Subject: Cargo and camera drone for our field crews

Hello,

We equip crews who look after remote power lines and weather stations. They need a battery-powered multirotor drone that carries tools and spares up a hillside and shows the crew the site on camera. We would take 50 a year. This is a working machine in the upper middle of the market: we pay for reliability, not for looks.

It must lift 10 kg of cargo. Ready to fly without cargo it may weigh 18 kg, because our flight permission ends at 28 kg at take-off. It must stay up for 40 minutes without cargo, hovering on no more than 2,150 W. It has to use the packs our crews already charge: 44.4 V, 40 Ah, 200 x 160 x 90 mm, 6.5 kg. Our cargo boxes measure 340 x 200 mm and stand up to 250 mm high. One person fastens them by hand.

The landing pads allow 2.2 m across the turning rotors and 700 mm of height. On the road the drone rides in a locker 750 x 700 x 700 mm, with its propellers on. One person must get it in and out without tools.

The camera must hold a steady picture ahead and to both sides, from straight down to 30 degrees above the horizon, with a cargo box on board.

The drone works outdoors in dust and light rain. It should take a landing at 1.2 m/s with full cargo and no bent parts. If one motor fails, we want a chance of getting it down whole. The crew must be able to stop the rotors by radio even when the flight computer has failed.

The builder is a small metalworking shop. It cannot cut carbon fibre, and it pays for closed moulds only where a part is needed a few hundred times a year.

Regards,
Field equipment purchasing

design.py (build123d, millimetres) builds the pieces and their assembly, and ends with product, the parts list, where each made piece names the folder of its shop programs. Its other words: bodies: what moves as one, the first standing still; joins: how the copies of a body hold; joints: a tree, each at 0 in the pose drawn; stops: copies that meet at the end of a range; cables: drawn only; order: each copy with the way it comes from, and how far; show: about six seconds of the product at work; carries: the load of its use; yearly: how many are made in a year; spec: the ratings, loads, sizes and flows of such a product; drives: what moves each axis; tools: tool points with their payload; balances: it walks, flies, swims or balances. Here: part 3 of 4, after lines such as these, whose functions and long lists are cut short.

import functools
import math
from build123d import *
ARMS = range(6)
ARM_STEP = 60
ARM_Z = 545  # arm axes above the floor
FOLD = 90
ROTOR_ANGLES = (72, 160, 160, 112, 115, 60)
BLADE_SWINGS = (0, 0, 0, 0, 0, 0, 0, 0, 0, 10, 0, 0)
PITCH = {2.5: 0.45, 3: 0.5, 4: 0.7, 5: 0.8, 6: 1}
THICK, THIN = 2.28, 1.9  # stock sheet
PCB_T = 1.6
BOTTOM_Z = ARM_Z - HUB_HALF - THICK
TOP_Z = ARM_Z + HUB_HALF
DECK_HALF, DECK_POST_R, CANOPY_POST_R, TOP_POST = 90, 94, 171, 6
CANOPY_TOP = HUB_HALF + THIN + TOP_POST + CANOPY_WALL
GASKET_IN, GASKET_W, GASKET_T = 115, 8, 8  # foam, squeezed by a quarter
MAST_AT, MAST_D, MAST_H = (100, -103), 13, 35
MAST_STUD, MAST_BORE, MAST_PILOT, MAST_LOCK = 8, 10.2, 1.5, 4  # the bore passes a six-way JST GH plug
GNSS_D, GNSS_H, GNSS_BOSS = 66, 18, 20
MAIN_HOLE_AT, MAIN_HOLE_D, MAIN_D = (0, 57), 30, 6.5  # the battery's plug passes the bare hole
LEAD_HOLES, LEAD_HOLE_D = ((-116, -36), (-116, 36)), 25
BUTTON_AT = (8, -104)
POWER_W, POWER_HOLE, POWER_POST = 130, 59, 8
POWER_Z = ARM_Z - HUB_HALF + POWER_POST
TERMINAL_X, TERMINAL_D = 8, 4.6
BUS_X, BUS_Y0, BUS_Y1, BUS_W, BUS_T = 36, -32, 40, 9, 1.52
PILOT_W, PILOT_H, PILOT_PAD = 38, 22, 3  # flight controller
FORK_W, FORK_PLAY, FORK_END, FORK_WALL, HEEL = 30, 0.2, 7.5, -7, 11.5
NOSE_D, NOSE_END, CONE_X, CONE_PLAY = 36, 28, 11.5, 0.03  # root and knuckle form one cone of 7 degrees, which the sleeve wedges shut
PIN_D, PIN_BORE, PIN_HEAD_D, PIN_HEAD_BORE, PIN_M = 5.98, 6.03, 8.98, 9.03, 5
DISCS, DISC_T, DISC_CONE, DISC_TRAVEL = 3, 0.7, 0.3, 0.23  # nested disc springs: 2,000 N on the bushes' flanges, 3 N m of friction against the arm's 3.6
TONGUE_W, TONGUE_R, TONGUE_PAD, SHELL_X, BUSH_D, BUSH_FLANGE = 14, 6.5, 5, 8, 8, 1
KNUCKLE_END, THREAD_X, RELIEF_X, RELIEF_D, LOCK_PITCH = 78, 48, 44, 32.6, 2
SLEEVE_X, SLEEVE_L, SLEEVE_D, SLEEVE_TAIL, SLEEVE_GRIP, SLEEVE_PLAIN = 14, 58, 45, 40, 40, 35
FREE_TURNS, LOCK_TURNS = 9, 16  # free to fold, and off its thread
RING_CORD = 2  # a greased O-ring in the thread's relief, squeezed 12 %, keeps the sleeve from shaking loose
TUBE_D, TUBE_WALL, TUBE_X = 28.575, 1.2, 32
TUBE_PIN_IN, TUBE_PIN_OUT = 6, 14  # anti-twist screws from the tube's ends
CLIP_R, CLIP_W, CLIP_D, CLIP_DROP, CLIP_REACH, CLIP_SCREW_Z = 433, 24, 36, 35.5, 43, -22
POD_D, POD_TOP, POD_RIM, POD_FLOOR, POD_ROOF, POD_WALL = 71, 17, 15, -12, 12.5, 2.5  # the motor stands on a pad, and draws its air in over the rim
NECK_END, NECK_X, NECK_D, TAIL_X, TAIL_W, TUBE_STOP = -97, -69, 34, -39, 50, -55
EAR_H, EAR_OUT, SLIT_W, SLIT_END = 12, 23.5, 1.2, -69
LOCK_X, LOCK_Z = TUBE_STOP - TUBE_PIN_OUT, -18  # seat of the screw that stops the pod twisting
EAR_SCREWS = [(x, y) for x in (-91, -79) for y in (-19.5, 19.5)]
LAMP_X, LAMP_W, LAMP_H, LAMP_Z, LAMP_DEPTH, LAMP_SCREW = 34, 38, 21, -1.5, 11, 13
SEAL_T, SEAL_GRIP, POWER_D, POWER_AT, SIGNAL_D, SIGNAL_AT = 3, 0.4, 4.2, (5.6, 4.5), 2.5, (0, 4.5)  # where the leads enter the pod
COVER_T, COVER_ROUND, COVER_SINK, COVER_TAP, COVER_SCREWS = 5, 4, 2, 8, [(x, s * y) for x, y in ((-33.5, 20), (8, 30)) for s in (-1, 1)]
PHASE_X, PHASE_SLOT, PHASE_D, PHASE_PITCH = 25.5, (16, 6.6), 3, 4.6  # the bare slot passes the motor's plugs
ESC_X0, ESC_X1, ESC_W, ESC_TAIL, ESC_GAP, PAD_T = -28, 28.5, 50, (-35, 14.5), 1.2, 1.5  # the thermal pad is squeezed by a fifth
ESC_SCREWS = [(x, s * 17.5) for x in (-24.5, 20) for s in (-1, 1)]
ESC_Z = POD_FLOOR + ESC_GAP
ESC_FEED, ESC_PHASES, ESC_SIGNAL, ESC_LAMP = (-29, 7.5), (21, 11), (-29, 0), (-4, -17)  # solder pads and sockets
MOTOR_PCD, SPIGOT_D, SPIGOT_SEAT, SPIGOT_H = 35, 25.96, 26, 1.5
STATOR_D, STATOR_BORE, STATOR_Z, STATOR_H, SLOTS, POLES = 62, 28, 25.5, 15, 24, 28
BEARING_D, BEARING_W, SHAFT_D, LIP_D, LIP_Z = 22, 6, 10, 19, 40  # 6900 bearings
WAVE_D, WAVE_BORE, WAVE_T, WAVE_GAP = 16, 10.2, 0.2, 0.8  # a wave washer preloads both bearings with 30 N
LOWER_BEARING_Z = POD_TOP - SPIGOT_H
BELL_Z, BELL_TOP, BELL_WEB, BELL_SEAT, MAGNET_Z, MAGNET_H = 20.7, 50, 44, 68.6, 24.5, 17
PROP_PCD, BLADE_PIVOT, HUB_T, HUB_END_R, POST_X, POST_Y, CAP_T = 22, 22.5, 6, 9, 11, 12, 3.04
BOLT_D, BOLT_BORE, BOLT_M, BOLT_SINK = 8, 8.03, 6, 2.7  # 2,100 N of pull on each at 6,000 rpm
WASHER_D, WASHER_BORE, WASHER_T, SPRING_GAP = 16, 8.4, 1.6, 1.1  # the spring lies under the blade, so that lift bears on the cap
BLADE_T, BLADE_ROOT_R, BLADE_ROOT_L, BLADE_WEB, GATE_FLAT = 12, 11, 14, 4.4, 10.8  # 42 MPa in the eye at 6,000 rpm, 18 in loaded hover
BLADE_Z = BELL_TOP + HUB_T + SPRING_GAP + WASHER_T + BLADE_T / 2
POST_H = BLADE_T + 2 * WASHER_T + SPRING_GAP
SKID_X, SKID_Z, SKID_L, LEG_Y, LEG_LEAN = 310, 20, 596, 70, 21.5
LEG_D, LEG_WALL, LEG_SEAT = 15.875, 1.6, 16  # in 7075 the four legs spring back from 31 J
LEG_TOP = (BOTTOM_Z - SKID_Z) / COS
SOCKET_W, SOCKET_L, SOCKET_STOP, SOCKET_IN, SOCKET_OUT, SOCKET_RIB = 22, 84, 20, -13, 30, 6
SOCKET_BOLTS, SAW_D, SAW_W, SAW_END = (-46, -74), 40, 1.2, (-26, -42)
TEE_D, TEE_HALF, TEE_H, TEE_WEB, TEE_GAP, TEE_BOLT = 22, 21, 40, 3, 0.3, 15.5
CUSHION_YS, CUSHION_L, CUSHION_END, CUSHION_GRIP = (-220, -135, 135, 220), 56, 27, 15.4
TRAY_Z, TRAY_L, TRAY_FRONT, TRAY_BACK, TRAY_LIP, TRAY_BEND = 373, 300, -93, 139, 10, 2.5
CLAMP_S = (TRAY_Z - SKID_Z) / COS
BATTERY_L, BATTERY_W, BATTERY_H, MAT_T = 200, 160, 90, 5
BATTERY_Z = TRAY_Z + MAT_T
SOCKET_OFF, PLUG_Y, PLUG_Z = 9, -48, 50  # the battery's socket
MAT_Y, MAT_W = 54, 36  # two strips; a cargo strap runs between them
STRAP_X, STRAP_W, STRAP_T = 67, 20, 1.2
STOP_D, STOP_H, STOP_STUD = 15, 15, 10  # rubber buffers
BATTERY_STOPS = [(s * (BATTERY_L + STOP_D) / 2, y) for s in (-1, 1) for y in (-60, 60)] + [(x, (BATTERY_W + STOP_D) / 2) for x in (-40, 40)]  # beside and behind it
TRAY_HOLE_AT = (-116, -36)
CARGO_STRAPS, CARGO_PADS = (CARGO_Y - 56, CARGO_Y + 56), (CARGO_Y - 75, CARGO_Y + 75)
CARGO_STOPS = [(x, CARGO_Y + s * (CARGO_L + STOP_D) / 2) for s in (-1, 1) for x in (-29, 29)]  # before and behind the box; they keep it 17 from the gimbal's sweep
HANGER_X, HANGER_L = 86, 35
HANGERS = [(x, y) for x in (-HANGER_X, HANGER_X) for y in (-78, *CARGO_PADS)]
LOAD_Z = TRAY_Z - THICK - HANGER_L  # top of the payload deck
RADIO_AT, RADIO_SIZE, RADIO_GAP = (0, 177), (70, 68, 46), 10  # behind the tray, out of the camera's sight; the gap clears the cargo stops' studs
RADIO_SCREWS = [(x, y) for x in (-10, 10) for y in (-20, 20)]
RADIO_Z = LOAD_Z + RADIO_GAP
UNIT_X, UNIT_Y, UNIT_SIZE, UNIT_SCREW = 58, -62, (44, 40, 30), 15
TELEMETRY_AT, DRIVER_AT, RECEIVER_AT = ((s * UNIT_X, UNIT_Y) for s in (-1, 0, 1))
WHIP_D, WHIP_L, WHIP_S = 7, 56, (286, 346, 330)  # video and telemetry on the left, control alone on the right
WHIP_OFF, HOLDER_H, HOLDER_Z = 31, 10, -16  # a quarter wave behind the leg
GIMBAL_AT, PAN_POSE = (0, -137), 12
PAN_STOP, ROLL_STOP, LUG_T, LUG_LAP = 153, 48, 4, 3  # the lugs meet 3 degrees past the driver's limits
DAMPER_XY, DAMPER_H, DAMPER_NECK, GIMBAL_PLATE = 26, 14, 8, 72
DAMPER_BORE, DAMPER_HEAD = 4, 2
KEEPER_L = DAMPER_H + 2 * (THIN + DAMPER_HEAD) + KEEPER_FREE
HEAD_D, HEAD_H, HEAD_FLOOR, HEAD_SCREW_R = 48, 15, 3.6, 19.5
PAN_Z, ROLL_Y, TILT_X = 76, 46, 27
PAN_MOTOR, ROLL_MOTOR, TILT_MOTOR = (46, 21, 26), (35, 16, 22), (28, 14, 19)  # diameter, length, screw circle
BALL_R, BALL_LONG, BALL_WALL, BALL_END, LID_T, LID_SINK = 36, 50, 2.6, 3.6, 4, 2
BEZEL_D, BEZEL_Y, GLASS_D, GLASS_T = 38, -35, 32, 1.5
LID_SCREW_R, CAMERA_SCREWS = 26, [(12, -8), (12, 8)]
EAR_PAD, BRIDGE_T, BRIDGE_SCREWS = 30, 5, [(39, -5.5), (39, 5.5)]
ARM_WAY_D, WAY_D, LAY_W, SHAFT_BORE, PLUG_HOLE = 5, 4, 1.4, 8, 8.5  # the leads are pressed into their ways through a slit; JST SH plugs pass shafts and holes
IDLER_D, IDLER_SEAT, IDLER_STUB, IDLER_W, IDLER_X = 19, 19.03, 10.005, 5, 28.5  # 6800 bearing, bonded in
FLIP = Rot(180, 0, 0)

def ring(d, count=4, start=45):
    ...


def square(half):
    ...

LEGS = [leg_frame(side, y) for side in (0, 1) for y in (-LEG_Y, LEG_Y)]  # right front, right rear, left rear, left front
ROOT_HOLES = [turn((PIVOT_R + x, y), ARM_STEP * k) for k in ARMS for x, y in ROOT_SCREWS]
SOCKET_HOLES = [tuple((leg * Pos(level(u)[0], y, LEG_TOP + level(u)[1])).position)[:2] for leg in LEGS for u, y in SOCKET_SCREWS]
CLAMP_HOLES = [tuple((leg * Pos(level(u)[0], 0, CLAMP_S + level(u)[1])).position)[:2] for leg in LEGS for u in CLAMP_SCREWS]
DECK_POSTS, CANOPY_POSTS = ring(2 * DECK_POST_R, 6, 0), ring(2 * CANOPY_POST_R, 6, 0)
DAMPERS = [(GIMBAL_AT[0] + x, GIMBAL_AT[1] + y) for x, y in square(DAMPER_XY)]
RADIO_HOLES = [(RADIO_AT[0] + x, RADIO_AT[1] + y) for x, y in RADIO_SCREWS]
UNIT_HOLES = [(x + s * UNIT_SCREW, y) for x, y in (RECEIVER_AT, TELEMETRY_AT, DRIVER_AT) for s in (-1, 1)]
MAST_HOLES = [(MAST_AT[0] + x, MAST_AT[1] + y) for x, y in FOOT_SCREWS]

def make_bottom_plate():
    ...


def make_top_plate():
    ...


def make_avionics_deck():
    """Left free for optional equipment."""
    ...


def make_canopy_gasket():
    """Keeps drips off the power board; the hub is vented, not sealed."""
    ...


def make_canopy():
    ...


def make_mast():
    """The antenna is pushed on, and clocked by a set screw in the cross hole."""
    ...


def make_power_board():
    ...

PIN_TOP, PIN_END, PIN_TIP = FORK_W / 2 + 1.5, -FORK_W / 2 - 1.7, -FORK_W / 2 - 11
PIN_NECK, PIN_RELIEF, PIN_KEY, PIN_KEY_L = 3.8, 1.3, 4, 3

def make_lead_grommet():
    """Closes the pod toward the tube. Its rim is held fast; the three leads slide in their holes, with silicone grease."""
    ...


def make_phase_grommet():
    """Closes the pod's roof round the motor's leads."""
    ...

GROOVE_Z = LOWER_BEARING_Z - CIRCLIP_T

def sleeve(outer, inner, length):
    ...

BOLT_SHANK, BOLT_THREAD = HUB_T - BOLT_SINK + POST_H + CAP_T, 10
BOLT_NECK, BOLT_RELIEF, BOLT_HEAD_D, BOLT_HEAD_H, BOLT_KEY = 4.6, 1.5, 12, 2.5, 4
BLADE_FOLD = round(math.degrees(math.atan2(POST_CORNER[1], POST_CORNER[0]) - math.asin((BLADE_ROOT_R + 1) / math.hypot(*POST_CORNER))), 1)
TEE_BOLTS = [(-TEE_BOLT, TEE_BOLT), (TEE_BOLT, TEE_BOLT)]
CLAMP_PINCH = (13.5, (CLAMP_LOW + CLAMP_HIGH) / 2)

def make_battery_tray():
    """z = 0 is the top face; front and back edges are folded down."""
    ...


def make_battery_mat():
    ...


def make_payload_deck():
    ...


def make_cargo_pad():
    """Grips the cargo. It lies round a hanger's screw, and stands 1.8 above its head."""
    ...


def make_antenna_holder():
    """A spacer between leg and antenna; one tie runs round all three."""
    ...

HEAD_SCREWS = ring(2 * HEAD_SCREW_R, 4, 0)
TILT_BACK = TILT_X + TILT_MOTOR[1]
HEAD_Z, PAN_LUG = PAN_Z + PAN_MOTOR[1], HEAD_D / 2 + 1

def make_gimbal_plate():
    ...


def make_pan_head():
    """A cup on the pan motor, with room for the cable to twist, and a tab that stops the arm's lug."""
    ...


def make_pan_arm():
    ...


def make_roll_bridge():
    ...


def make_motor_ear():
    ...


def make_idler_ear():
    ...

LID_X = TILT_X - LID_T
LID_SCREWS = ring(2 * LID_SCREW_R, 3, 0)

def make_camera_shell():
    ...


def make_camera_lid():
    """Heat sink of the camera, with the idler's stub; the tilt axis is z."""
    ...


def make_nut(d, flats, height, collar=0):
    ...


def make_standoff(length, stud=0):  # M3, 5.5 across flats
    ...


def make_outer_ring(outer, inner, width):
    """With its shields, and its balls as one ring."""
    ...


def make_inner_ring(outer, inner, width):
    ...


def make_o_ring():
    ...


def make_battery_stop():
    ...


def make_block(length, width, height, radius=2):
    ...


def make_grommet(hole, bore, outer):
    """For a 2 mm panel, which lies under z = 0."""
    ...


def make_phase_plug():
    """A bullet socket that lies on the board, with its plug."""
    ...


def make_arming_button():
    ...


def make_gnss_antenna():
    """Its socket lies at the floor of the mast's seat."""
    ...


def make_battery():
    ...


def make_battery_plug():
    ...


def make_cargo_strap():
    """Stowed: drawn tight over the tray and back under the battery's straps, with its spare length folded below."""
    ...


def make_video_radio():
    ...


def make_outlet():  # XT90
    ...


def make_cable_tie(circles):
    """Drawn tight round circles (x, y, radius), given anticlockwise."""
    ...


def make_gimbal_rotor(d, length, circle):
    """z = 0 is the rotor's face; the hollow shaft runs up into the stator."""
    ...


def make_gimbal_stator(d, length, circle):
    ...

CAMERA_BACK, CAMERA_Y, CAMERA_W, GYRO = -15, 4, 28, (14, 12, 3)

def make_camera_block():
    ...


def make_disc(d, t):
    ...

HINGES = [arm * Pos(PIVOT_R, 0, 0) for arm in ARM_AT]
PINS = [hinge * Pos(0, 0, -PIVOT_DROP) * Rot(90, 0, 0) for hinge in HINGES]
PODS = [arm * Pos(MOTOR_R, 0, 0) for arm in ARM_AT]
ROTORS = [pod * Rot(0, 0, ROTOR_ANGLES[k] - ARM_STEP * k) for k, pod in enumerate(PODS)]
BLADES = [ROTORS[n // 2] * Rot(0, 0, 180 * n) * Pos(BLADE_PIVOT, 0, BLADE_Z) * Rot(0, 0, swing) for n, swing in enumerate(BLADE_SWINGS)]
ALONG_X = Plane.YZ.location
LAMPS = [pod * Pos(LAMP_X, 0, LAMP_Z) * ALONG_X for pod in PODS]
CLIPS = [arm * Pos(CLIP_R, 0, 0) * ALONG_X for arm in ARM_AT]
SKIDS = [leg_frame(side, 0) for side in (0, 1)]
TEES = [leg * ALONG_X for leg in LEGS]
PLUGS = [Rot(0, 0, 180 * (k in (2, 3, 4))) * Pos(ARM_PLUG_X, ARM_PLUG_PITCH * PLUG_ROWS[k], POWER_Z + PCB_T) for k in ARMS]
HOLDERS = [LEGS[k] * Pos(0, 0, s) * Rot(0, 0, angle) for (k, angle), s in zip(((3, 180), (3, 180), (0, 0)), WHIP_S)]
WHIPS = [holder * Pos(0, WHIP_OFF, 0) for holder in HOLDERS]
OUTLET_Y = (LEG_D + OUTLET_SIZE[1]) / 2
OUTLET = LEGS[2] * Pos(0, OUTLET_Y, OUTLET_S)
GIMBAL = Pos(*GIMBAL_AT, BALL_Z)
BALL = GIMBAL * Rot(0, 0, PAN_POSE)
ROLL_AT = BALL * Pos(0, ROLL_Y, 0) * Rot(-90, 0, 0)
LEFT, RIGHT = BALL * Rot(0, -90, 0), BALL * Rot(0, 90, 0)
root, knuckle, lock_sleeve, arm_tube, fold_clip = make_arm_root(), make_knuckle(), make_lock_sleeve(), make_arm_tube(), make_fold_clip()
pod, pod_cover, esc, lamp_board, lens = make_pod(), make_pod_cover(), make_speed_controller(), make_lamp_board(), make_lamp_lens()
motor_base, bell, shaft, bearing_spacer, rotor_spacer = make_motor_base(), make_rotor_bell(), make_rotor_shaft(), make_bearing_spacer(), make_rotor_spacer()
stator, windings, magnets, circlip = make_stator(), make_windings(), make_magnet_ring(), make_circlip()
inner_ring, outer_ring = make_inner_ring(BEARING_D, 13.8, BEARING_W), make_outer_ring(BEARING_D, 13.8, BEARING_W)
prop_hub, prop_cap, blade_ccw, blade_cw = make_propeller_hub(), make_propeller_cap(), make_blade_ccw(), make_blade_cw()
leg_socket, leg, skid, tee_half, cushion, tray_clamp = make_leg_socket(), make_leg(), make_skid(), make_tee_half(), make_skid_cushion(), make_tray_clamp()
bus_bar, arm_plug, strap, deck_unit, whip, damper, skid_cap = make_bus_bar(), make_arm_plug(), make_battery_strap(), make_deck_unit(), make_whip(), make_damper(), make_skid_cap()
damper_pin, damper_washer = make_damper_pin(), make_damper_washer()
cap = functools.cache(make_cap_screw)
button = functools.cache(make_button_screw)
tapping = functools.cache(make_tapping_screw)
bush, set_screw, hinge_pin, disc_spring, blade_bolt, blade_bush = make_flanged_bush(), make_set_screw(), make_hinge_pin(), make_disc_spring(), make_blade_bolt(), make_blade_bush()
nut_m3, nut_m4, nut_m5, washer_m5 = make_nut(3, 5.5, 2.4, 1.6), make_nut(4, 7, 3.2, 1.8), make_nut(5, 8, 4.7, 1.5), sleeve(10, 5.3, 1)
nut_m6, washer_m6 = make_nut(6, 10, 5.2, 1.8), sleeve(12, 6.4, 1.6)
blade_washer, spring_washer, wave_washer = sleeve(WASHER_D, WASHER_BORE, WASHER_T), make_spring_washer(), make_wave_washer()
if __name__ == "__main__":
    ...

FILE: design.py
    board_post, top_post, hanger = make_standoff(POWER_POST), make_standoff(TOP_POST, 6), make_nut(4, 7, HANGER_L)
    battery_stop, radio_spacer, grommet = make_battery_stop(), sleeve(6, 3.2, RADIO_GAP), make_grommet(LEAD_HOLE_D, 19, 31)
    thermal_pad, lead_grommet, phase_grommet, phase_plug, o_ring = make_block(36, 36, PAD_T), make_lead_grommet(), make_phase_grommet(), make_phase_plug(), make_o_ring()
    cargo_strap, cargo_pad, battery_mat, antenna_holder = make_cargo_strap(), make_cargo_pad(), make_battery_mat(), make_antenna_holder()
    stack_top, cap_top = FORK_W / 2 + DISCS * DISC_T + DISC_CONE - DISC_TRAVEL, BELL_TOP + HUB_T + POST_H + CAP_T
    whip_tie = make_cable_tie([(0, 0, LEG_D / 2), (0, WHIP_OFF, WHIP_D / 2)])
    outlet_tie = make_cable_tie([(0, 0, LEG_D / 2), *[(x, OUTLET_Y + y, 3) for x, y in ((8, -2.5), (8, 2.5), (-8, 2.5), (-8, -2.5))]])
    assembly = Compound(children=[
        Pos(0, 0, BOTTOM_Z) * make_bottom_plate(),  # Bottom plate-1
        Pos(0, 0, TOP_Z) * make_top_plate(),  # Top plate-1
        Pos(0, 0, TOP_Z + THIN + TOP_POST) * make_avionics_deck(),  # Avionics deck-1
        Pos(0, 0, TOP_Z + THIN + (TOP_POST - GASKET_T) / 2) * make_canopy_gasket(),  # Canopy gasket-1
        Pos(0, 0, ARM_Z) * make_canopy(),  # Canopy-1
        *[Pos(x, y, TOP_Z + THIN) * top_post for x, y in DECK_POSTS + CANOPY_POSTS],  # Top standoff
        *[Pos(x, y, TOP_Z) * FLIP * nut_m3 for x, y in DECK_POSTS],  # Standoff nut
        *[Pos(x, y, TOP_Z + 2 * THIN + TOP_POST) * button(3, 5) for x, y in DECK_POSTS],  # Deck screw
        *[Pos(x, y, ARM_Z + CANOPY_TOP) * button(3, 5) for x, y in CANOPY_POSTS],  # Canopy screw
        Pos(*MAST_AT, TOP_Z + THIN) * make_mast(),  # Mast-1
        *[Pos(x, y, TOP_Z) * FLIP * button(3, 6) for x, y in MAST_HOLES],  # Mast screw
        Pos(*MAST_AT, TOP_Z + THIN + MAST_H) * make_gnss_antenna(),  # Satellite antenna-1
        Pos(*MAST_AT, TOP_Z + THIN + MAST_H + MAST_LOCK) * Rot(-90, 0, 0) * Pos(0, 0, MAST_BORE / 2 + 5.2) * set_screw,  # Antenna set screw-1
        Pos(0, 0, POWER_Z) * make_power_board(),  # Power board-1
        *[Pos(0, 0, z) * bus_bar for z in (POWER_Z + PCB_T, POWER_Z - BUS_T)],  # Bus bar
        *[place * arm_plug for place in PLUGS],  # Arm plug
        Pos(0, 0, POWER_Z + PCB_T) * make_block(PILOT_W, PILOT_W, PILOT_PAD),  # Damping pad-1
        Pos(0, 0, POWER_Z + PCB_T + PILOT_PAD) * make_block(PILOT_W, PILOT_W, PILOT_H, 5),  # Flight controller-1
        *[Pos(x, y, BOTTOM_Z + THICK) * board_post for x, y in square(POWER_HOLE)],  # Board standoff
        *[Pos(x, y, BOTTOM_Z) * FLIP * button(3, 6) for x, y in square(POWER_HOLE)],  # Standoff screw
        *[Pos(x, y, POWER_Z + PCB_T) * button(3, 5) for x, y in square(POWER_HOLE)],  # Board screw
        Pos(*MAIN_HOLE_AT, BOTTOM_Z + THICK / 2 + 3.1) * make_cable_tie([(s * TERMINAL_X, 0, MAIN_D / 2) for s in (-1, 1)]),  # Main lead tie-1
        Pos(*MAIN_HOLE_AT, BOTTOM_Z + THICK / 2 + 1) * make_grommet(MAIN_HOLE_D, 24, 37),  # Main grommet-1
        *[place * Pos(0, 0, THICK / 2 + 1) * grommet for place in (*[Pos(x, y, BOTTOM_Z) for x, y in LEAD_HOLES], Pos(*TRAY_HOLE_AT, TRAY_Z - THICK))],  # Grommet
        Pos(*BUTTON_AT, BOTTOM_Z) * FLIP * make_arming_button(),  # Arming button-1
        Pos(*BUTTON_AT, BOTTOM_Z + THICK) * make_nut(12, 14, 3),  # Button nut-1
        *[place * root for place in HINGES],  # Arm root
        *[Pos(x, y, BOTTOM_Z) * FLIP * button(4, 8) for x, y in ROOT_HOLES],  # Lower root screw
        *[Pos(x, y, TOP_Z + THIN) * button(4, 8) for x, y in ROOT_HOLES],  # Upper root screw
        *[place * knuckle for place in HINGES],  # Knuckle
        *[place * way * Pos(0, 0, TONGUE_W / 2) * bush for place in PINS for way in (Location(), FLIP)],  # Hinge bush
        *[place * hinge_pin for place in PINS],  # Hinge pin
        *[place * FLIP * Pos(0, 0, FORK_W / 2 + n * DISC_T - DISC_TRAVEL / 2) * disc_spring for place in PINS for n in range(DISCS)],  # Hinge spring
        *[place * FLIP * Pos(0, 0, stack_top) * washer_m5 for place in PINS],  # Hinge washer
        *[place * FLIP * Pos(0, 0, stack_top + 1) * nut_m5 for place in PINS],  # Hinge nut
        *[place * Pos(RELIEF_X + RING_CORD / 2, 0, 0) * ALONG_X * o_ring for place in HINGES],  # Sleeve ring
        *[place * Pos(SLEEVE_X, 0, 0) * ALONG_X * lock_sleeve for place in HINGES],  # Lock sleeve
        *[place * Pos(TUBE_X, 0, 0) * arm_tube for place in HINGES],  # Arm tube
        *[place * Pos(TUBE_X + TUBE_PIN_IN, 0, NOSE_D / 2 - 0.3) * set_screw for place in HINGES],  # Knuckle set screw
        *[place * fold_clip for place in CLIPS],  # Fold clip
        *[place * Pos(6.5, CLIP_SCREW_Z, CLIP_W / 2) * Rot(0, 90, 0) * tapping(2.9, 13) for place in CLIPS],  # Clip screw
        *[place * pod for place in PODS],  # Pod
        *[place * Pos(x, y, -EAR_H / 2) * FLIP * cap(3, 12) for place in PODS for x, y in EAR_SCREWS],  # Pinch screw
        *[place * Pos(LOCK_X, 0, LOCK_Z) * FLIP * button(3, 6) for place in PODS],  # Pod lock screw
        *[place * Pos(TUBE_STOP - SEAL_GRIP / 2, 0, 0) * ALONG_X * lead_grommet for place in PODS],  # Lead grommet
        *[place * Pos(PHASE_X, 0, POD_ROOF) * phase_grommet for place in PODS],  # Phase grommet
        *[place * Pos(0, 0, POD_FLOOR) * pod_cover for place in PODS],  # Pod cover
        *[place * Pos(x, y, POD_FLOOR - COVER_T + COVER_SINK) * FLIP * button(3, 8) for place in PODS for x, y in COVER_SCREWS],  # Cover screw
        *[place * Pos(-2, 0, POD_FLOOR) * thermal_pad for place in PODS],  # Thermal pad
        *[place * Pos(0, 0, ESC_Z) * esc for place in PODS],  # Speed controller
        *[place * Pos(ESC_PHASES[0], ESC_PHASES[1] * row, ESC_Z + PCB_T) * phase_plug for place in PODS for row in (-1, 0, 1)],  # Phase plug
        *[place * Pos(x, y, ESC_Z + PCB_T) * button(2.5, 6) for place in PODS for x, y in ESC_SCREWS],  # Controller screw
        *[place * lamp_board for place in LAMPS],  # Lamp board
        *[place * lens for place in LAMPS],  # Lamp lens
        *[place * Pos(x, 0, LAMP_DEPTH) * button(2.5, 16) for place in LAMPS for x in (-LAMP_SCREW, LAMP_SCREW)],  # Lamp screw
        *[place * motor_base for place in PODS],  # Motor base
        *[place * Pos(x, y, POD_ROOF) * FLIP * cap(4, 10) for place in PODS for x, y in ring(MOTOR_PCD)],  # Motor screw
        *[place * Pos(0, 0, STATOR_Z) * stator for place in PODS],  # Stator
        *[place * Pos(0, 0, STATOR_Z) * windings for place in PODS],  # Windings
        *[place * Pos(0, 0, z) * outer_ring for place in PODS for z in (LIP_Z - BEARING_W, LOWER_BEARING_Z)],  # Bearing outer ring
        *[place * Pos(0, 0, z) * inner_ring for place in PODS for z in (LIP_Z - BEARING_W, LOWER_BEARING_Z)],  # Bearing inner ring
        *[place * Pos(0, 0, LOWER_BEARING_Z + BEARING_W) * bearing_spacer for place in PODS],  # Bearing spacer
        *[place * bell for place in ROTORS],  # Rotor bell
        *[place * Pos(0, 0, MAGNET_Z) * magnets for place in ROTORS],  # Magnet ring
        *[place * shaft for place in ROTORS],  # Rotor shaft
        *[place * Pos(0, 0, LIP_Z) * rotor_spacer for place in ROTORS],  # Rotor spacer
        *[place * Pos(0, 0, BELL_WEB - WAVE_GAP - 0.1) * wave_washer for place in ROTORS],  # Preload washer
        *[place * Pos(0, 0, GROOVE_Z) * circlip for place in ROTORS],  # Circlip
        *[place * Pos(0, 0, BELL_TOP) * prop_hub for place in ROTORS],  # Propeller hub
        *[place * Pos(0, 0, BELL_TOP + HUB_T + POST_H) * prop_cap for place in ROTORS],  # Propeller cap
        *[place * Pos(x, y, cap_top) * button(3, 30) for place in ROTORS for x, y in ring(PROP_PCD)],  # Propeller screw
        *[place * blade_ccw for n, place in enumerate(BLADES) if n // 2 % 2 == 0],  # Blade CCW
        *[place * blade_cw for n, place in enumerate(BLADES) if n // 2 % 2 == 1],  # Blade CW
        *[place * blade_bush for place in BLADES],  # Blade bush
        *[place * Pos(0, 0, z) * blade_washer for place in BLADES for z in (-BLADE_T / 2 - WASHER_T, BLADE_T / 2)],  # Blade washer
        *[place * Pos(0, 0, -BLADE_T / 2 - WASHER_T - SPRING_GAP - 0.1) * spring_washer for place in BLADES],  # Spring washer
        *[place * Pos(0, 0, cap_top - BLADE_Z) * FLIP * blade_bolt for place in BLADES],  # Blade bolt
        *[place * Pos(0, 0, cap_top - BLADE_Z) * washer_m6 for place in BLADES],  # Bolt washer
        *[place * Pos(0, 0, cap_top - BLADE_Z + 1.6) * nut_m6 for place in BLADES],  # Blade nut

        *[place * Pos(0, 0, LEG_TOP) * leg_socket for place in LEGS],  # Leg socket
        *[Pos(x, y, BOTTOM_Z + THICK) * button(4, 8) for x, y in SOCKET_HOLES],  # Socket screw
        *[place * Pos(0, 0, LEG_D / 2) * leg for place in LEGS],  # Leg
        *[place * Pos(0, SOCKET_W / 2, LEG_TOP + z) * Rot(-90, 0, 0) * cap(3, 30) for place in LEGS for z in SOCKET_BOLTS],  # Leg bolt
        *[place * Pos(0, -SOCKET_W / 2, LEG_TOP + z) * Rot(90, 0, 0) * nut_m3 for place in LEGS for z in SOCKET_BOLTS],  # Leg nut
        *[place * skid for place in SKIDS],  # Skid
        *[place * Rot(0, way, 0) * tee_half for place in TEES for way in (0, 180)],  # Tee half
        *[place * Pos(x, y, TEE_GAP + TEE_WEB) * cap(3, 12) for place in TEES for x, y in TEE_BOLTS],  # Tee bolt
        *[place * Pos(0, 0, TEE_D / 2 + 0.5) * cap(3, 30) for place in TEES],  # Skid bolt
        *[place * Pos(x, y, -z) * FLIP * nut_m3 for place in TEES for x, y, z in (*[(*p, TEE_GAP + TEE_WEB) for p in TEE_BOLTS], (0, 0, TEE_D / 2 + 0.5))],  # Tee nut
        *[place * Pos(0, y, 0) * Rot(90, 0, 0) * cushion for place in SKIDS for y in CUSHION_YS],  # Skid cushion
        *[place * Rot(way, 0, 0) * Pos(0, 0, SKID_L / 2) * skid_cap for place in SKIDS for way in (90, -90)],  # Skid cap
        *[place * Pos(0, 0, CLAMP_S) * tray_clamp for place in LEGS],  # Tray clamp
        *[place * Pos(CLAMP_PINCH[0], SOCKET_W / 2, CLAMP_S + CLAMP_PINCH[1]) * Rot(-90, 0, 0) * cap(4, 20) for place in LEGS],  # Clamp screw
        Pos(0, 0, TRAY_Z) * make_battery_tray(),  # Battery tray-1
        *[Pos(x, y, TRAY_Z - THICK) * FLIP * button(4, 8) for x, y in CLAMP_HOLES],  # Tray screw
        *[Pos(0, y, TRAY_Z) * battery_mat for y in (-MAT_Y, MAT_Y)],  # Battery mat
        Pos(0, 0, BATTERY_Z) * make_battery(),  # Battery-1
        Pos(BATTERY_L / 2 + SOCKET_OFF, PLUG_Y, BATTERY_Z + PLUG_Z) * make_battery_plug(),  # Battery plug-1
        *[Pos(x, 0, TRAY_Z) * strap for x in (-STRAP_X, STRAP_X)],  # Battery strap
        *[Pos(x, y, TRAY_Z) * battery_stop for x, y in BATTERY_STOPS],  # Battery stop
        *[Pos(x, y, TRAY_Z - THICK) * FLIP * nut_m4 for x, y in BATTERY_STOPS],  # Stop nut
        *[Pos(x, y, LOAD_Z) * hanger for x, y in HANGERS],  # Deck hanger
        Pos(0, 0, LOAD_Z - THIN) * make_payload_deck(),  # Payload deck-1
        Pos(*GIMBAL_AT, LOAD_Z - THIN / 2 + 1) * grommet,  # Deck grommet-1
        *[Pos(0, y, LOAD_Z - THIN) * Rot(0, 0, angle) * Pos(HANGER_X, 0, 0) * FLIP * cargo_pad for y in CARGO_PADS for angle in (0, 180)],  # Cargo pad
        *[Pos(0, y, TRAY_Z) * cargo_strap for y in CARGO_STRAPS],  # Cargo strap
        *[Pos(x, y, LOAD_Z - THIN) * FLIP * battery_stop for x, y in CARGO_STOPS],  # Cargo stop
        *[Pos(x, y, LOAD_Z) * nut_m4 for x, y in CARGO_STOPS],  # Cargo stop nut
        *[place * button(4, 10) for x, y in HANGERS for place in (Pos(x, y, TRAY_Z), Pos(x, y, LOAD_Z - THIN) * FLIP)],  # Hanger screw
        Pos(*RADIO_AT, RADIO_Z) * FLIP * make_video_radio(),  # Video radio-1
        *[Pos(x, y, LOAD_Z) * radio_spacer for x, y in RADIO_HOLES],  # Radio spacer
        *[Pos(x, y, LOAD_Z - THIN) * FLIP * cap(3, 20) for x, y in RADIO_HOLES],  # Radio screw
        Pos(*RECEIVER_AT, LOAD_Z) * deck_unit,  # Receiver-1
        Pos(*TELEMETRY_AT, LOAD_Z) * deck_unit,  # Telemetry radio-1
        Pos(*DRIVER_AT, LOAD_Z) * deck_unit,  # Gimbal driver-1
        *[Pos(x, y, LOAD_Z - THIN) * FLIP * button(3, 6) for x, y in UNIT_HOLES],  # Unit screw
        WHIPS[0] * whip,  # Video antenna-1
        WHIPS[1] * whip,  # Telemetry antenna-1
        WHIPS[2] * whip,  # Whip antenna-1
        *[place * Pos(0, 0, HOLDER_Z) * antenna_holder for place in HOLDERS],  # Antenna holder
        *[place * Pos(0, 0, HOLDER_Z + 3) * whip_tie for place in HOLDERS],  # Antenna tie
        OUTLET * make_outlet(),  # Power outlet-1
        OUTLET * Pos(0, -OUTLET_Y, -10) * outlet_tie,  # Outlet tie-1
        *[Pos(x, y, LOAD_Z - THIN - DAMPER_H / 2) * damper for x, y in DAMPERS],  # Damper
        *[Pos(x, y, LOAD_Z + DAMPER_HEAD) * damper_pin for x, y in DAMPERS],  # Damper pin
        *[Pos(x, y, LOAD_Z + DAMPER_HEAD - KEEPER_L) * Rot(0, 0, math.copysign(90, GIMBAL_AT[1] - y)) * damper_washer for x, y in DAMPERS],  # Damper washer
        GIMBAL * Pos(0, 0, HEAD_Z + HEAD_H) * make_gimbal_plate(),  # Gimbal plate-1
        GIMBAL * Pos(0, 0, HEAD_Z) * make_pan_head(),  # Pan head-1
        *[GIMBAL * Pos(x, y, HEAD_Z + HEAD_H + THIN) * tapping(2.2, 9.5) for x, y in HEAD_SCREWS],  # Head screw
        GIMBAL * Pos(0, 0, PAN_Z) * make_gimbal_stator(*PAN_MOTOR),  # Pan stator-1
        *[GIMBAL * Pos(x, y, HEAD_Z + HEAD_FLOOR) * button(2.5, 8) for x, y in ring(PAN_MOTOR[2])],  # Pan stator screw
        BALL * Pos(0, 0, PAN_Z) * make_gimbal_rotor(*PAN_MOTOR),  # Pan rotor-1
        BALL * make_pan_arm(),  # Pan arm-1
        *[BALL * Pos(x, y, PAN_Z - 5) * FLIP * button(2.5, 10) for x, y in ring(PAN_MOTOR[2])],  # Pan rotor screw
        ROLL_AT * make_gimbal_stator(*ROLL_MOTOR),  # Roll stator-1
        *[ROLL_AT * Pos(x, y, ROLL_MOTOR[1] + 5) * button(2.5, 10) for x, y in ring(ROLL_MOTOR[2])],  # Roll stator screw
        ROLL_AT * make_gimbal_rotor(*ROLL_MOTOR),  # Roll rotor-1
        BALL * make_roll_bridge(),  # Roll bridge-1
        *[ROLL_AT * Pos(x, y, -5) * FLIP * button(2.5, 10) for x, y in ring(ROLL_MOTOR[2])],  # Roll rotor screw
        LEFT * make_motor_ear(),  # Motor ear-1
        RIGHT * make_idler_ear(),  # Idler ear-1
        *[BALL * Pos(s * x, EAR_PAD + BRIDGE_T, z) * Rot(-90, 0, 0) * tapping(2.2, 13) for s in (-1, 1) for x, z in BRIDGE_SCREWS],  # Bridge screw
        LEFT * Pos(0, 0, TILT_X) * make_gimbal_stator(*TILT_MOTOR),  # Tilt stator-1
        *[LEFT * Pos(x, y, TILT_BACK + 5) * button(2.5, 10) for x, y in ring(TILT_MOTOR[2])],  # Tilt stator screw
        LEFT * Pos(0, 0, TILT_X) * make_gimbal_rotor(*TILT_MOTOR),  # Tilt rotor-1
        *[LEFT * Pos(x, y, TILT_X - BALL_END) * FLIP * button(2.5, 8) for x, y in ring(TILT_MOTOR[2])],  # Tilt rotor screw
        RIGHT * Pos(0, 0, IDLER_X) * make_outer_ring(IDLER_D, 12.9, IDLER_W),  # Idler outer ring-1
        RIGHT * Pos(0, 0, IDLER_X) * make_inner_ring(IDLER_D, 12.9, IDLER_W),  # Idler inner ring-1
        BALL * make_camera_shell(),  # Camera shell-1
        BALL * ALONG_X * make_camera_lid(),  # Camera lid-1
        *[BALL * ALONG_X * Pos(x, y, TILT_X - LID_SINK) * tapping(2.2, 9.5) for x, y in LID_SCREWS],  # Lid screw
        BALL * make_camera_block(),  # Camera block-1
        BALL * Pos(0, CAMERA_Y, CAMERA_W / 2) * make_block(*GYRO, 1),  # Camera gyro-1
        *[BALL * ALONG_X * Pos(x, y, TILT_X - LID_SINK) * button(2.5, 6) for x, y in CAMERA_SCREWS],  # Camera screw
        BALL * Pos(0, BEZEL_Y + GLASS_T + 0.5, 0) * Rot(90, 0, 0) * make_disc(GLASS_D, GLASS_T),  # Camera window-1
    ])


# ================================================================ product
def made(name, material, finish, **more):
    return {name: {"folder": name.lower().replace(" ", "_"), "material": material, "finish": finish, **more}}


def bought(name, what, finish=None, material=None, grams=None, **more):
    given = {"finish": finish, "material": material, "grams": grams}
    return {name: {"bought": what, **{key: value for key, value in given.items() if value}, **more}}


def thread(d, start, end, male=False, pitch=None):
    return {"male": male, "d": d, "pitch": pitch or PITCH[d], "from": list(start), "to": list(end)}


def copies(name, count, first=1):
    return [f"{name}-{n}" for n in range(first, first + count)]


def share(name, k, count=1):
    """The copies that belong to the k-th arm, leg or blade."""
    return copies(name, count, k * count + 1)


def one(name, k):
    return f"{name}-{k + 1}"


def blade(n):
    return one(("Blade CCW", "Blade CW")[n // 2 % 2], n // 4 * 2 + n % 2)


def at(place, *point):
    return [round(v, 3) for v in (place * Pos(*point)).position]


def way(place, *direction):
    return [round(v, 6) for v in (place * Pos(*direction)).position - place.position]


def put(names, direction=None, travel=40, **more):
    return {"put": [names] if isinstance(names, str) else names, **({"from": list(direction), "travel": travel} if direction else {}), **more}


def group(name, *steps):
    return {"group": name, "steps": list(steps)}


def gimbal_motor(axis, size, torque, grams):
    d, length, circle = size
    name = f"brushless gimbal motor {d} x {length}, 12 V, {torque} N m, hollow shaft {SHAFT_BORE}, magnetic encoder"
    return {**bought(f"{axis} stator", name, BLACK, "aluminium and copper", 0.6 * grams, threads=[thread(2.5, (x, y, length), (x, y, length - 6)) for x, y in ring(circle)]),
            **bought(f"{axis} rotor", name, BLACK, "aluminium and steel", 0.4 * grams, threads=[thread(2.5, (x, y, 0), (x, y, 6)) for x, y in ring(circle)])}


ALU, STRONG, SHEET, NYLON = "aluminium 6061-T6", "aluminium 7075-T6", "aluminium 5052-H32", "PA6-GF30"
BLACK, MATT, PLASTIC, CARBON, STEEL = "black anodised", "black paint", "black plastic", "#26272a anodised", "stainless steel"
MOTOR = "frameless outrunner motor 6215, 170 KV, 24 slots, 28 poles, 50 V, 55 A peak"
UNIT_THREADS = [thread(3, (x, 0, 0), (x, 0, 6)) for x in (-UNIT_SCREW, UNIT_SCREW)]
SCREWS = {
    "ISO7380 M3x6": ("Unit screw", "Standoff screw", "Pod lock screw", "Mast screw"), "ISO7380 M3x5": ("Deck screw", "Canopy screw", "Board screw"), "ISO7380 M3x8": ("Cover screw",), "ISO7380 M3x30": ("Propeller screw",), "ISO7380 M4x10": ("Hanger screw",),
    "ISO7380 M4x8": ("Lower root screw", "Upper root screw", "Socket screw", "Tray screw"), "ISO7380 M2.5x6": ("Controller screw", "Camera screw"),
    "ISO7380 M2.5x8": ("Pan stator screw", "Tilt rotor screw"), "ISO7380 M2.5x10": ("Pan rotor screw", "Roll stator screw", "Roll rotor screw", "Tilt stator screw"),
    "ISO7380 M2.5x16": ("Lamp screw",), "ISO4762 M3x12": ("Tee bolt", "Pinch screw"), "ISO4762 M3x20": ("Radio screw",),
    "ISO4762 M3x30": ("Leg bolt", "Skid bolt"), "ISO4762 M4x10": ("Motor screw",), "ISO4762 M4x20": ("Clamp screw",),
    "ISO4026 M3x5": ("Knuckle set screw", "Antenna set screw"), "TAPPING 2.9x13": ("Clip screw",), "TAPPING 2.2x9.5": ("Head screw", "Lid screw"), "TAPPING 2.2x13": ("Bridge screw",),
    "ISO10511 M3": ("Leg nut", "Tee nut", "Standoff nut"), "ISO10511 M4": ("Stop nut", "Cargo stop nut"), "ISO7040 M5": ("Hinge nut",), "ISO7040 M6": ("Blade nut",),
    "ISO7089 M5": ("Hinge washer",), "ISO7089 M6": ("Bolt washer",)}
PIECES = [
    made("Bottom plate", STRONG, "#cfccc4 anodised"), made("Top plate", ALU, CARBON), made("Avionics deck", ALU, CARBON), made("Canopy gasket", "foam", "black foam"),
    made("Canopy", "ABS", "#4b5540 paint"), made("Power board", "FR4", "green"), made("Bus bar", "copper", "copper"),
    made("Mast", ALU, BLACK),
    made("Arm root", ALU, BLACK), made("Knuckle", STRONG, BLACK, threads=[thread(NOSE_D, (THREAD_X, 0, 0), (KNUCKLE_END, 0, 0), True, LOCK_PITCH)]),
    made("Lock sleeve", NYLON, PLASTIC, threads=[thread(NOSE_D, (0, 0, SLEEVE_PLAIN), (0, 0, SLEEVE_L), False, LOCK_PITCH)]),
    made("Arm tube", ALU, CARBON), made("Fold clip", "ASA", PLASTIC), made("Pod", "aluminium A356", MATT), made("Pod cover", ALU, BLACK),
    made("Lead grommet", "rubber EPDM", "black rubber"), made("Phase grommet", "rubber EPDM", "black rubber"),
    made("Hinge pin", "stainless steel 303", STEEL, threads=[thread(PIN_M, (0, 0, PIN_END - PIN_RELIEF), (0, 0, PIN_TIP), True)]),
    made("Speed controller", "FR4", "green"), made("Lamp board", "FR4", "green"), made("Lamp lens", "PC", "clear"),
    made("Motor base", ALU, BLACK), made("Rotor bell", ALU, BLACK), made("Rotor shaft", "stainless steel 303", STEEL), made("Bearing spacer", ALU, "aluminium"), made("Rotor spacer", "stainless steel 303", STEEL),
    made("Propeller hub", STRONG, BLACK), made("Propeller cap", STRONG, BLACK), made("Blade CCW", NYLON, "#2b2c30 plastic"), made("Blade CW", NYLON, "#2b2c30 plastic"),
    made("Blade bolt", "stainless steel 303", STEEL, threads=[thread(BOLT_M, (0, 0, -BOLT_RELIEF), (0, 0, -BOLT_THREAD), True)]), made("Blade bush", "brass C360", "brass"),
    made("Leg socket", ALU, BLACK), made("Leg", STRONG, CARBON), made("Skid", STRONG, CARBON), made("Tee half", NYLON, PLASTIC), made("Skid cushion", "rubber EPDM", "black rubber"),
    made("Tray clamp", ALU, BLACK), made("Battery tray", SHEET, BLACK), made("Battery mat", "rubber EPDM", "black rubber"), made("Payload deck", ALU, BLACK),
    made("Cargo pad", "rubber EPDM", "black rubber"), made("Antenna holder", "ASA", PLASTIC), made("Gimbal plate", ALU, CARBON), made("Camera lid", ALU, BLACK),
    *[made(name, "ASA", "#2b2c30 plastic") for name in ("Pan head", "Pan arm", "Roll bridge", "Motor ear", "Idler ear", "Camera shell")],
    *[bought(name, size, STEEL) for size, names in SCREWS.items() for name in names],
    bought("Top standoff", f"male-female hexagon standoff M3 x {TOP_POST} + 6, 5.5 across flats, brass", "brass", "brass", 1.3, threads=[thread(3, (0, 0, -0.75), (0, 0, -6), True), thread(3, (0, 0, TOP_POST), (0, 0, TOP_POST - 4.5))]),
    bought("Board standoff", f"hexagon standoff M3 x {POWER_POST}, female-female, 5.5 across flats, brass", "brass", "brass", 1.3, threads=[thread(3, (0, 0, 0), (0, 0, POWER_POST))]),
    bought("Deck hanger", f"hexagon standoff M4 x {HANGER_L}, female-female, 7 across flats, aluminium", "aluminium", "aluminium", 3, threads=[thread(4, (0, 0, 0), (0, 0, HANGER_L))]),
    *[bought(name, "cylindrical rubber buffer 15 x 15 on a steel plate, stud M4 x 10", "black rubber", "steel with bonded rubber", 6, threads=[thread(4, (0, 0, 0), (0, 0, -STOP_STUD), True)]) for name in ("Battery stop", "Cargo stop")],
    bought("Radio spacer", f"aluminium round spacer M3 x {RADIO_GAP}, plain, outside 6", "aluminium", "aluminium", 0.55),
    bought("Hinge spring", "disc spring DIN 2093 A, 12.5 x 6.2 x 0.7, 660 N", STEEL, "stainless spring steel 301", 0.51, flexible=True),
    bought("Hinge bush", "flanged plain bush 6 x 8 x 6, flange 12, solid bronze", "bronze", "phosphor bronze", 1.7),
    bought("Blade washer", "NYLON M8", PLASTIC),
    bought("Spring washer", "curved spring washer 8.4 x 15.5 x 0.33, free height 2.1, 49 N at 1.1", STEEL, "stainless spring steel 301", 0.35, flexible=True),
    bought("Preload washer", "wave spring washer 10 x 16 x 0.2, for 10 mm shaft, 30 N", "bright steel", "spring steel", 0.19, flexible=True),
    bought("Sleeve ring", "ORING 32x2"),
    bought("Circlip", "shaft circlip DIN 471 10 x 1, groove 9.6 x 1.1", "blackened spring steel", "spring steel", 0.43, flexible=True),
    bought("Bearing outer ring", "BEARING 6900"), bought("Bearing inner ring", "BEARING 6900"), bought("Idler outer ring", "BEARING 6800"), bought("Idler inner ring", "BEARING 6800"),
    bought("Stator", MOTOR, "steel", "laminated silicon steel", 135), bought("Windings", MOTOR, "copper", "copper, varnished", 75), bought("Magnet ring", MOTOR, "nickel", "steel ring with neodymium magnets", 70),
    bought("Thermal pad", "self-adhesive thermal gap pad 36 x 36 x 1.5, 6 W/mK", "grey rubber", "silicone", 6),
    bought("Arm plug", "XT60 board socket with keyed plug, 60 A", "yellow plastic", "nylon and gilt brass", 9),  # two parts drawn as one; only the socket is soldered
    bought("Phase plug", "3.5 mm bullet board socket, lying, with sleeved plug, 60 A", "gold", "gilt brass", 1.8),  # two parts drawn as one; only the socket is soldered
    bought("Flight controller", "flight controller module 5 V 2.5 W, two supply inputs, with gyroscopes, accelerometers and barometer; latched JST GH sockets, 15 and 14 ways", "aluminium", "aluminium", 45),
    bought("Damping pad", "double-sided damping foam pad 38 x 38 x 3", "grey foam", "foam", 1),
    bought("Satellite antenna", "satellite receiver with antenna and compass, 5 V 0.5 W, JST GH socket, for a 13 mm mast", "#23233a plastic", "ASA", 45,
           threads=[thread(3, (0, GNSS_BOSS / 2, MAST_LOCK), (0, MAST_D / 2 + 0.3, MAST_LOCK))]),
    bought("Arming button", "panel push button 12 mm, latching, flush, two poles, gold contacts, 2 A", STEEL, "stainless steel 304", 5.8, threads=[thread(12, (0, 0, 0), (0, 0, -12), True, 0.75)]),
    bought("Button nut", "panel nut M12 x 0.75", "nickel", "nickel brass", 1.1, threads=[thread(12, (0, 0, 0), (0, 0, 3), False, 0.75)]),
    *[bought(name, "rubber grommet for a 25 mm hole, 25 x 19, 2 mm panel, slit", "black rubber", "rubber", 3, flexible=True) for name in ("Grommet", "Deck grommet")],
    bought("Main grommet", "rubber grommet for a 30 mm hole, 30 x 24, 2 mm panel, slit", "black rubber", "rubber", 4.2, flexible=True),
    bought("Skid cap", "rubber cap over tube dia. 16", "black rubber", "rubber", 2),
    bought("Battery", "semi-solid lithium battery pack 12S 44.4 V 40 Ah, 320 A peak, with protection board, fuse, thermistor and anti-spark socket", "#35597f plastic", "lithium cells in a case", 6500),
    bought("Battery plug", "anti-spark battery plug, two poles, keyed, 150 A, 300 A peak", "#7a1f24 plastic", "nylon and gilt copper", 30),
    bought("Battery strap", "hook-and-loop battery strap 20 x 600", "black fabric", "fabric webbing", 14, flexible=True),
    bought("Cargo strap", "hook-and-loop lashing strap 25 x 1500 with a steel loop, 600 N", "black fabric", "fabric webbing", 42, flexible=True),
    bought("Video radio", "video radio 5.8 GHz, 12 V 8 W in an aluminium case, two SMA sockets", "#c4c2bb anodised", "aluminium", 220, threads=[thread(3, (x, y, 0), (x, y, -10)) for x, y in RADIO_SCREWS]),
    bought("Receiver", "remote control receiver 2.4 GHz, 5 V 0.5 W, cased, with serial port and one switched output", MATT, "aluminium", 40, threads=UNIT_THREADS),
    bought("Telemetry radio", "telemetry radio 868 MHz, 5 V 2 W, cased", "dark grey paint", "aluminium", 45, threads=UNIT_THREADS),
    bought("Gimbal driver", "three-axis gimbal controller and motor driver 12 V 3 A, with gyro input, cased", MATT, "aluminium", 45, threads=UNIT_THREADS),
    *[bought(name, f"{kind}, 7 x 56, with coaxial lead", PLASTIC, "ABS", 6)
      for name, kind in (("Whip antenna", "sleeve dipole antenna 2.4 GHz"), ("Video antenna", "sleeve dipole antenna 5.8 GHz"), ("Telemetry antenna", "helical antenna 868 MHz"))],
    bought("Power outlet", "XT90 cable socket, keyed, 50 V", "#d9952c plastic", "nylon and gilt brass", 12),
    *[bought(name, "cable tie 3.6 x 140, nylon, 180 N", PLASTIC, "PA6", 0.4, flexible=True) for name in ("Antenna tie", "Outlet tie", "Main lead tie")],
    bought("Damper", "silicone gimbal damping ball 16 x 14, for 8 mm holes", "black rubber", "silicone", 2.5),
    bought("Damper pin", "anti-drop pin 3 x 25 for a gimbal damping ball, nylon, 100 N", PLASTIC, "PA6", 0.4), bought("Damper washer", "slotted snap washer 12 x 1.5 for a 3 mm anti-drop pin, nylon, 100 N", PLASTIC, "PA6", 0.2),
    gimbal_motor("Pan", PAN_MOTOR, 0.15, 95), gimbal_motor("Roll", ROLL_MOTOR, 0.08, 45), gimbal_motor("Tilt", TILT_MOTOR, 0.04, 30),
    bought("Camera block", "camera module 8 MP, colour and near infrared, 12 V 2 W", PLASTIC, "aluminium and glass", 60, threads=[thread(2.5, (LID_X, y, z), (LID_X - 6, y, z)) for y, z in CAMERA_SCREWS]),
    bought("Camera gyro", "gyroscope and accelerometer module for a gimbal, 3.3 V, 14 x 12 x 3", "green", "FR4", 1),
    bought("Camera window", "coated glass window 32 x 1.5", "#3a2426 glass", "glass", 3)]

ARM_PARTS = {"Knuckle": 1, "Hinge bush": 2, "Arm tube": 1, "Knuckle set screw": 1, "Sleeve ring": 1, "Fold clip": 1, "Clip screw": 1, "Pod": 1, "Pinch screw": 4, "Pod lock screw": 1, "Lead grommet": 1, "Pod cover": 1, "Cover screw": 4, "Thermal pad": 1,
             "Phase grommet": 1, "Phase plug": 3, "Speed controller": 1, "Controller screw": 4, "Lamp board": 1, "Lamp lens": 1, "Lamp screw": 2, "Motor base": 1, "Motor screw": 4, "Stator": 1, "Windings": 1, "Bearing outer ring": 2, "Bearing spacer": 1}
ROTOR_PARTS = {"Rotor bell": 1, "Magnet ring": 1, "Rotor shaft": 1, "Rotor spacer": 1, "Circlip": 1, "Bearing inner ring": 2, "Propeller hub": 1, "Propeller cap": 1, "Propeller screw": 4, "Blade washer": 4, "Spring washer": 2,
               "Preload washer": 1, "Blade bolt": 2, "Bolt washer": 2, "Blade nut": 2}
BLADE_NAMES = [f"blade {k + 1}{side}" for k in ARMS for side in "ab"]
BODIES = {
    "frame": ["Bottom plate-1"],
    **{f"arm {k + 1}": [c for name, count in ARM_PARTS.items() for c in share(name, k, count)] for k in ARMS},
    **{f"sleeve {k + 1}": share("Lock sleeve", k) for k in ARMS},
    **{f"rotor {k + 1}": [c for name, count in ROTOR_PARTS.items() for c in share(name, k, count)] for k in ARMS},
    **{name: [blade(n), one("Blade bush", n)] for n, name in enumerate(BLADE_NAMES)},
    "pan arm": ["Pan arm-1", "Pan rotor-1", "Roll stator-1", *copies("Pan rotor screw", 4), *copies("Roll stator screw", 4)],
    "yoke": ["Roll bridge-1", "Roll rotor-1", "Motor ear-1", "Idler ear-1", "Tilt stator-1", "Idler outer ring-1", *copies("Roll rotor screw", 4), *copies("Bridge screw", 4), *copies("Tilt stator screw", 4)],
    "camera": ["Camera shell-1", "Camera lid-1", "Camera block-1", "Camera gyro-1", "Camera window-1", "Tilt rotor-1", "Idler inner ring-1", *copies("Tilt rotor screw", 4), *copies("Lid screw", 3), *copies("Camera screw", 2)]}
ANTENNAS = ["Video antenna-1", "Telemetry antenna-1", "Whip antenna-1"]

# Every screw that goes into metal and has no lock nut is set with thread locker; the knuckle's set screw with the tube's epoxy.
# Screws that bear on PC, ABS or ASA (lens, canopy, gimbal) have a dry nylon patch instead, since liquid locker cracks these.
JOINS = [
    ["Canopy gasket-1", "Top plate-1", "glue"], ["Damping pad-1", "Power board-1", "glue"], ["Flight controller-1", "Damping pad-1", "glue"],
    *[[name, "Power board-1", "solder"] for name in copies("Bus bar", 2) + copies("Arm plug", 6)],
    *[[name, "Bottom plate-1", "snap"] for name in ("Main grommet-1", *copies("Grommet", 2))], ["Grommet-3", "Battery tray-1", "snap"], ["Deck grommet-1", "Payload deck-1", "snap"],
    *[[name, "Battery tray-1", how] for piece, how in (("Battery mat", "glue"), ("Cargo strap", "tie")) for name in copies(piece, 2)], *[[name, "Payload deck-1", "glue"] for name in copies("Cargo pad", 4)],
    ["Battery plug-1", "Battery-1", "press"], *[[name, "Battery-1", "tie"] for name in copies("Battery strap", 2)],  # held by sprung contacts; closed by hook and loop
    *[[one("Antenna tie", n), other, "tie"] for n, k in enumerate((3, 3, 0)) for other in (one("Leg", k), one("Antenna holder", n), ANTENNAS[n])], ["Outlet tie-1", "Leg-3", "tie"], ["Outlet tie-1", "Power outlet-1", "tie"],
    *[[name, plate, "snap"] for name in copies("Damper", 4) for plate in ("Payload deck-1", "Gimbal plate-1")],
    *[[one("Damper pin", k), one(other, k), how] for k in range(4) for other, how in (("Damper", "press"), ("Damper washer", "snap"))],
    ["Camera window-1", "Camera shell-1", "glue"], ["Camera gyro-1", "Camera block-1", "glue"], ["Idler outer ring-1", "Idler ear-1", "glue"], ["Idler inner ring-1", "Camera lid-1", "press"],
    *[[one(name, k), one("Leg", k), "clamp"] for k in range(4) for name in ("Leg socket", "Tray clamp")],
    *[[half, one("Leg", k), "clamp"] for k in range(4) for half in share("Tee half", k, 2)],
    *[[name, one("Skid", k), "press"] for k in range(2) for name in share("Skid cushion", k, 4) + share("Skid cap", k, 2)],
    *[[one(a, k), one(b, k), how] for k in ARMS for a, b, how in (("Arm tube", "Knuckle", "glue"), ("Pod", "Arm tube", "clamp"), ("Fold clip", "Arm tube", "clamp"), ("Stator", "Motor base", "glue"),
                                                                 ("Magnet ring", "Rotor bell", "glue"), ("Rotor shaft", "Rotor bell", "press"), ("Thermal pad", "Pod cover", "glue"), ("Lead grommet", "Pod", "press"), ("Phase grommet", "Pod", "press"))],
    *[[name, one(seat, k), "press"] for k in ARMS for part, seat in (("Hinge bush", "Knuckle"), ("Bearing outer ring", "Motor base")) for name in share(part, k, 2)],
    *[[name, one("Speed controller", k), "solder"] for k in ARMS for name in share("Phase plug", k, 3)],
    *[[blade(n), one("Blade bush", n), "overmould"] for n in range(len(BLADES))],
    *[[one("Circlip", k), one("Rotor shaft", k), "snap"] for k in ARMS]]

X, Y, Z, BELOW = (1, 0, 0), (0, 1, 0), (0, 0, 1), (0, 0, -1)
ACROSS = [(ARM_STEP * k + 90 - ROTOR_ANGLES[k]) % 360 for k in ARMS]  # turns each propeller square to its arm
STOWED = [{f"rotor {k + 1}": ACROSS[k], f"blade {k + 1}a": 88 - BLADE_SWINGS[2 * k], f"blade {k + 1}b": -88 - BLADE_SWINGS[2 * k + 1], f"lock {k + 1}": 360 * FREE_TURNS} for k in ARMS]
BLADE_RANGES = [[-BLADE_FOLD - swing, BLADE_FOLD - swing] for swing in BLADE_SWINGS]
PAN_RANGE, ROLL_RANGE = [-PAN_STOP - PAN_POSE, PAN_STOP - PAN_POSE], [-ROLL_STOP, ROLL_STOP]
JOINTS = [
    *[{"name": f"fold {k + 1}", "type": "hinge", "on": "frame", "moves": f"arm {k + 1}", "at": at(PINS[k], 0, 0, 0), "axis": way(HINGES[k], *Y), "range": [0, FOLD], "after": STOWED[k],
       "holds_by": [one("Lock sleeve", k), one("Arm root", k)]} for k in ARMS],
    *[{"name": f"lock {k + 1}", "type": "screw", "on": f"arm {k + 1}", "moves": f"sleeve {k + 1}", "at": at(HINGES[k], SLEEVE_X, 0, 0), "axis": way(HINGES[k], *X), "pitch": LOCK_PITCH, "range": [0, 360 * LOCK_TURNS],
       "comes_out": True, "holds_by": [one("Sleeve ring", k), one("Lock sleeve", k)]} for k in ARMS],  # off its thread it stays on the tube
    *[{"name": f"rotor {k + 1}", "type": "hinge", "on": f"arm {k + 1}", "moves": f"rotor {k + 1}", "at": at(PODS[k], 0, 0, LIP_Z), "axis": Z} for k in ARMS],
    *[{"name": name, "type": "hinge", "on": f"rotor {n // 2 + 1}", "moves": name, "at": at(BLADES[n], 0, 0, 0), "axis": Z, "range": BLADE_RANGES[n], "holds_by": [share("Blade washer", n, 2)[0], blade(n)]} for n, name in enumerate(BLADE_NAMES)],
    {"name": "pan", "type": "hinge", "on": "frame", "moves": "pan arm", "at": at(BALL, 0, 0, PAN_Z), "axis": Z, "range": PAN_RANGE},
    {"name": "roll", "type": "hinge", "on": "pan arm", "moves": "yoke", "at": at(BALL, 0, ROLL_Y, 0), "axis": way(BALL, *Y), "range": ROLL_RANGE},
    {"name": "tilt", "type": "hinge", "on": "yoke", "moves": "camera", "at": at(BALL, 0, 0, 0), "axis": way(BALL, *X), "range": [-45, 90]}]
STOPS = [*[{"joint": f"fold {k + 1}", "at": end, "between": [one("Knuckle", k), one("Arm root", k)]} for k in ARMS for end in (0, FOLD)],
         *[{"joint": f"lock {k + 1}", "at": 0, "between": [one("Lock sleeve", k), one("Arm root", k)]} for k in ARMS],
         *[{"joint": name, "at": end, "between": [blade(n), one("Propeller hub", n // 2)]} for n, name in enumerate(BLADE_NAMES) for end in BLADE_RANGES[n]],
         *[{"joint": "pan", "at": end, "between": ["Pan arm-1", "Pan head-1"]} for end in PAN_RANGE], *[{"joint": "roll", "at": end, "between": ["Roll bridge-1", "Pan arm-1"]} for end in ROLL_RANGE]]
DRIVES = [*[{"joint": f"rotor {k + 1}", "by": [one("Stator", k), one("Magnet ring", k)], "rated": 1.5, "peak": 3, "speed": 36000, "brake": False} for k in ARMS],
          *[{"joint": axis.lower(), "by": [f"{axis} stator-1", f"{axis} rotor-1"], "rated": torque, "peak": 2 * torque, "speed": 120, "brake": False} for axis, torque in (("Pan", 0.15), ("Roll", 0.08), ("Tilt", 0.04))]]


def gear_steps(side):
    """One skid with its two legs."""
    legs = (2 * side, 2 * side + 1)
    out, up, along, inward, ahead = (way(SKIDS[side], *v) for v in (X, Z, Y, (-1, 0, 0), (0, -1, 0)))
    each = lambda name, count=1: [c for k in legs for c in share(name, k, count)]
    return [group(f"gear {side + 1}", put(one("Skid", side)), put(each("Tee half", 2)[1::2], inward), put(each("Leg"), out), put(each("Tee half", 2)[::2], out), put(each("Tee bolt", 2) + each("Skid bolt"), out), put(each("Tee nut", 3), inward),
                  *[put(one("Skid cushion", 4 * side + n), end, 220) for n, end in ((1, ahead), (0, ahead), (2, along), (3, along))], put(one("Skid cap", 2 * side), ahead), put(one("Skid cap", 2 * side + 1), along),
                  put(each("Tray clamp"), up, 180), put(each("Clamp screw"), along), put(each("Leg socket"), up, 80), put(each("Leg bolt", 2), along), put(each("Leg nut", 2), ahead)),
            put(f"@gear {side + 1}", BELOW), put(each("Socket screw", 4), Z)]


def arm_steps(k):
    mine = lambda name, count=1: share(name, k, count)
    out, inward, left, right = (way(HINGES[k], *v) for v in (X, (-1, 0, 0), Y, (0, -1, 0)))
    outer, inner = mine("Bearing outer ring", 2), mine("Bearing inner ring", 2)
    return [group(f"tube {k + 1}", put(mine("Knuckle")), put(mine("Hinge bush", 2)[0], right), put(mine("Hinge bush", 2)[1], left), put(mine("Sleeve ring"), out), put(mine("Arm tube"), out, 60), put(mine("Knuckle set screw"), Z)),
            put(f"@tube {k + 1}", out, 60), put(mine("Hinge pin"), right, 50), *[put(disc, left) for disc in mine("Hinge spring", DISCS)], put(mine("Hinge washer"), left), put(mine("Hinge nut"), left),
            put(mine("Lock sleeve"), out, 400), put(mine("Fold clip"), out, 220), put(mine("Clip screw"), left),
            group(f"bell {k + 1}", put(mine("Rotor bell")), put(mine("Magnet ring"), BELOW), put(mine("Rotor shaft"), Z, 50), put(mine("Preload washer"), BELOW), put(mine("Rotor spacer"), BELOW)),
            group(f"motor {k + 1}", put(mine("Motor base")), put([outer[0], inner[0]], BELOW), put(mine("Bearing spacer"), BELOW), put([outer[1], inner[1]], BELOW), put(mine("Stator") + mine("Windings"), Z),
                  put(f"@bell {k + 1}", Z, 50), put(mine("Circlip"), BELOW)),
            group(f"board {k + 1}", put(mine("Speed controller")), put(mine("Phase plug", 3), Z)),
            group(f"controller {k + 1}", put(mine("Pod cover")), put(mine("Thermal pad"), Z), put(f"@board {k + 1}", Z), put(mine("Controller screw", 4), Z)),
            group(f"pod {k + 1}", put(mine("Pod")), put(f"@motor {k + 1}", Z), put(mine("Motor screw", 4), BELOW), put(mine("Phase grommet"), BELOW),
                  put(mine("Lamp board"), out), put(mine("Lamp lens"), out), put(mine("Lamp screw", 2), out),
                  put(f"@controller {k + 1}", BELOW), put(mine("Cover screw", 4), BELOW), put(mine("Lead grommet"), inward, 50)),
            put(f"@pod {k + 1}", out, 60), put(mine("Pod lock screw"), BELOW), put(mine("Pinch screw", 4), BELOW)]


def propeller_steps(k):
    """Built on the bench from two blades matched to 0.05 g, and balanced on the hub's pilot bore."""
    mine = lambda name, count=2: share(name, k, count)
    pair = (2 * k, 2 * k + 1)
    return [*[group(f"blade {n + 1}", put(one("Blade bush", n)), put(blade(n), Z)) for n in pair],
            group(f"propeller {k + 1}", put(mine("Propeller hub", 1)), put(mine("Blade bolt"), BELOW), put(mine("Spring washer"), Z), put(mine("Blade washer", 4)[::2], Z),
                  *[put(f"@blade {n + 1}", Z) for n in pair], put(mine("Blade washer", 4)[1::2], Z), put(mine("Propeller cap", 1), Z), put(mine("Bolt washer"), Z), put(mine("Blade nut"), Z)),
            put(f"@propeller {k + 1}", Z), put(mine("Propeller screw", 4), Z)]
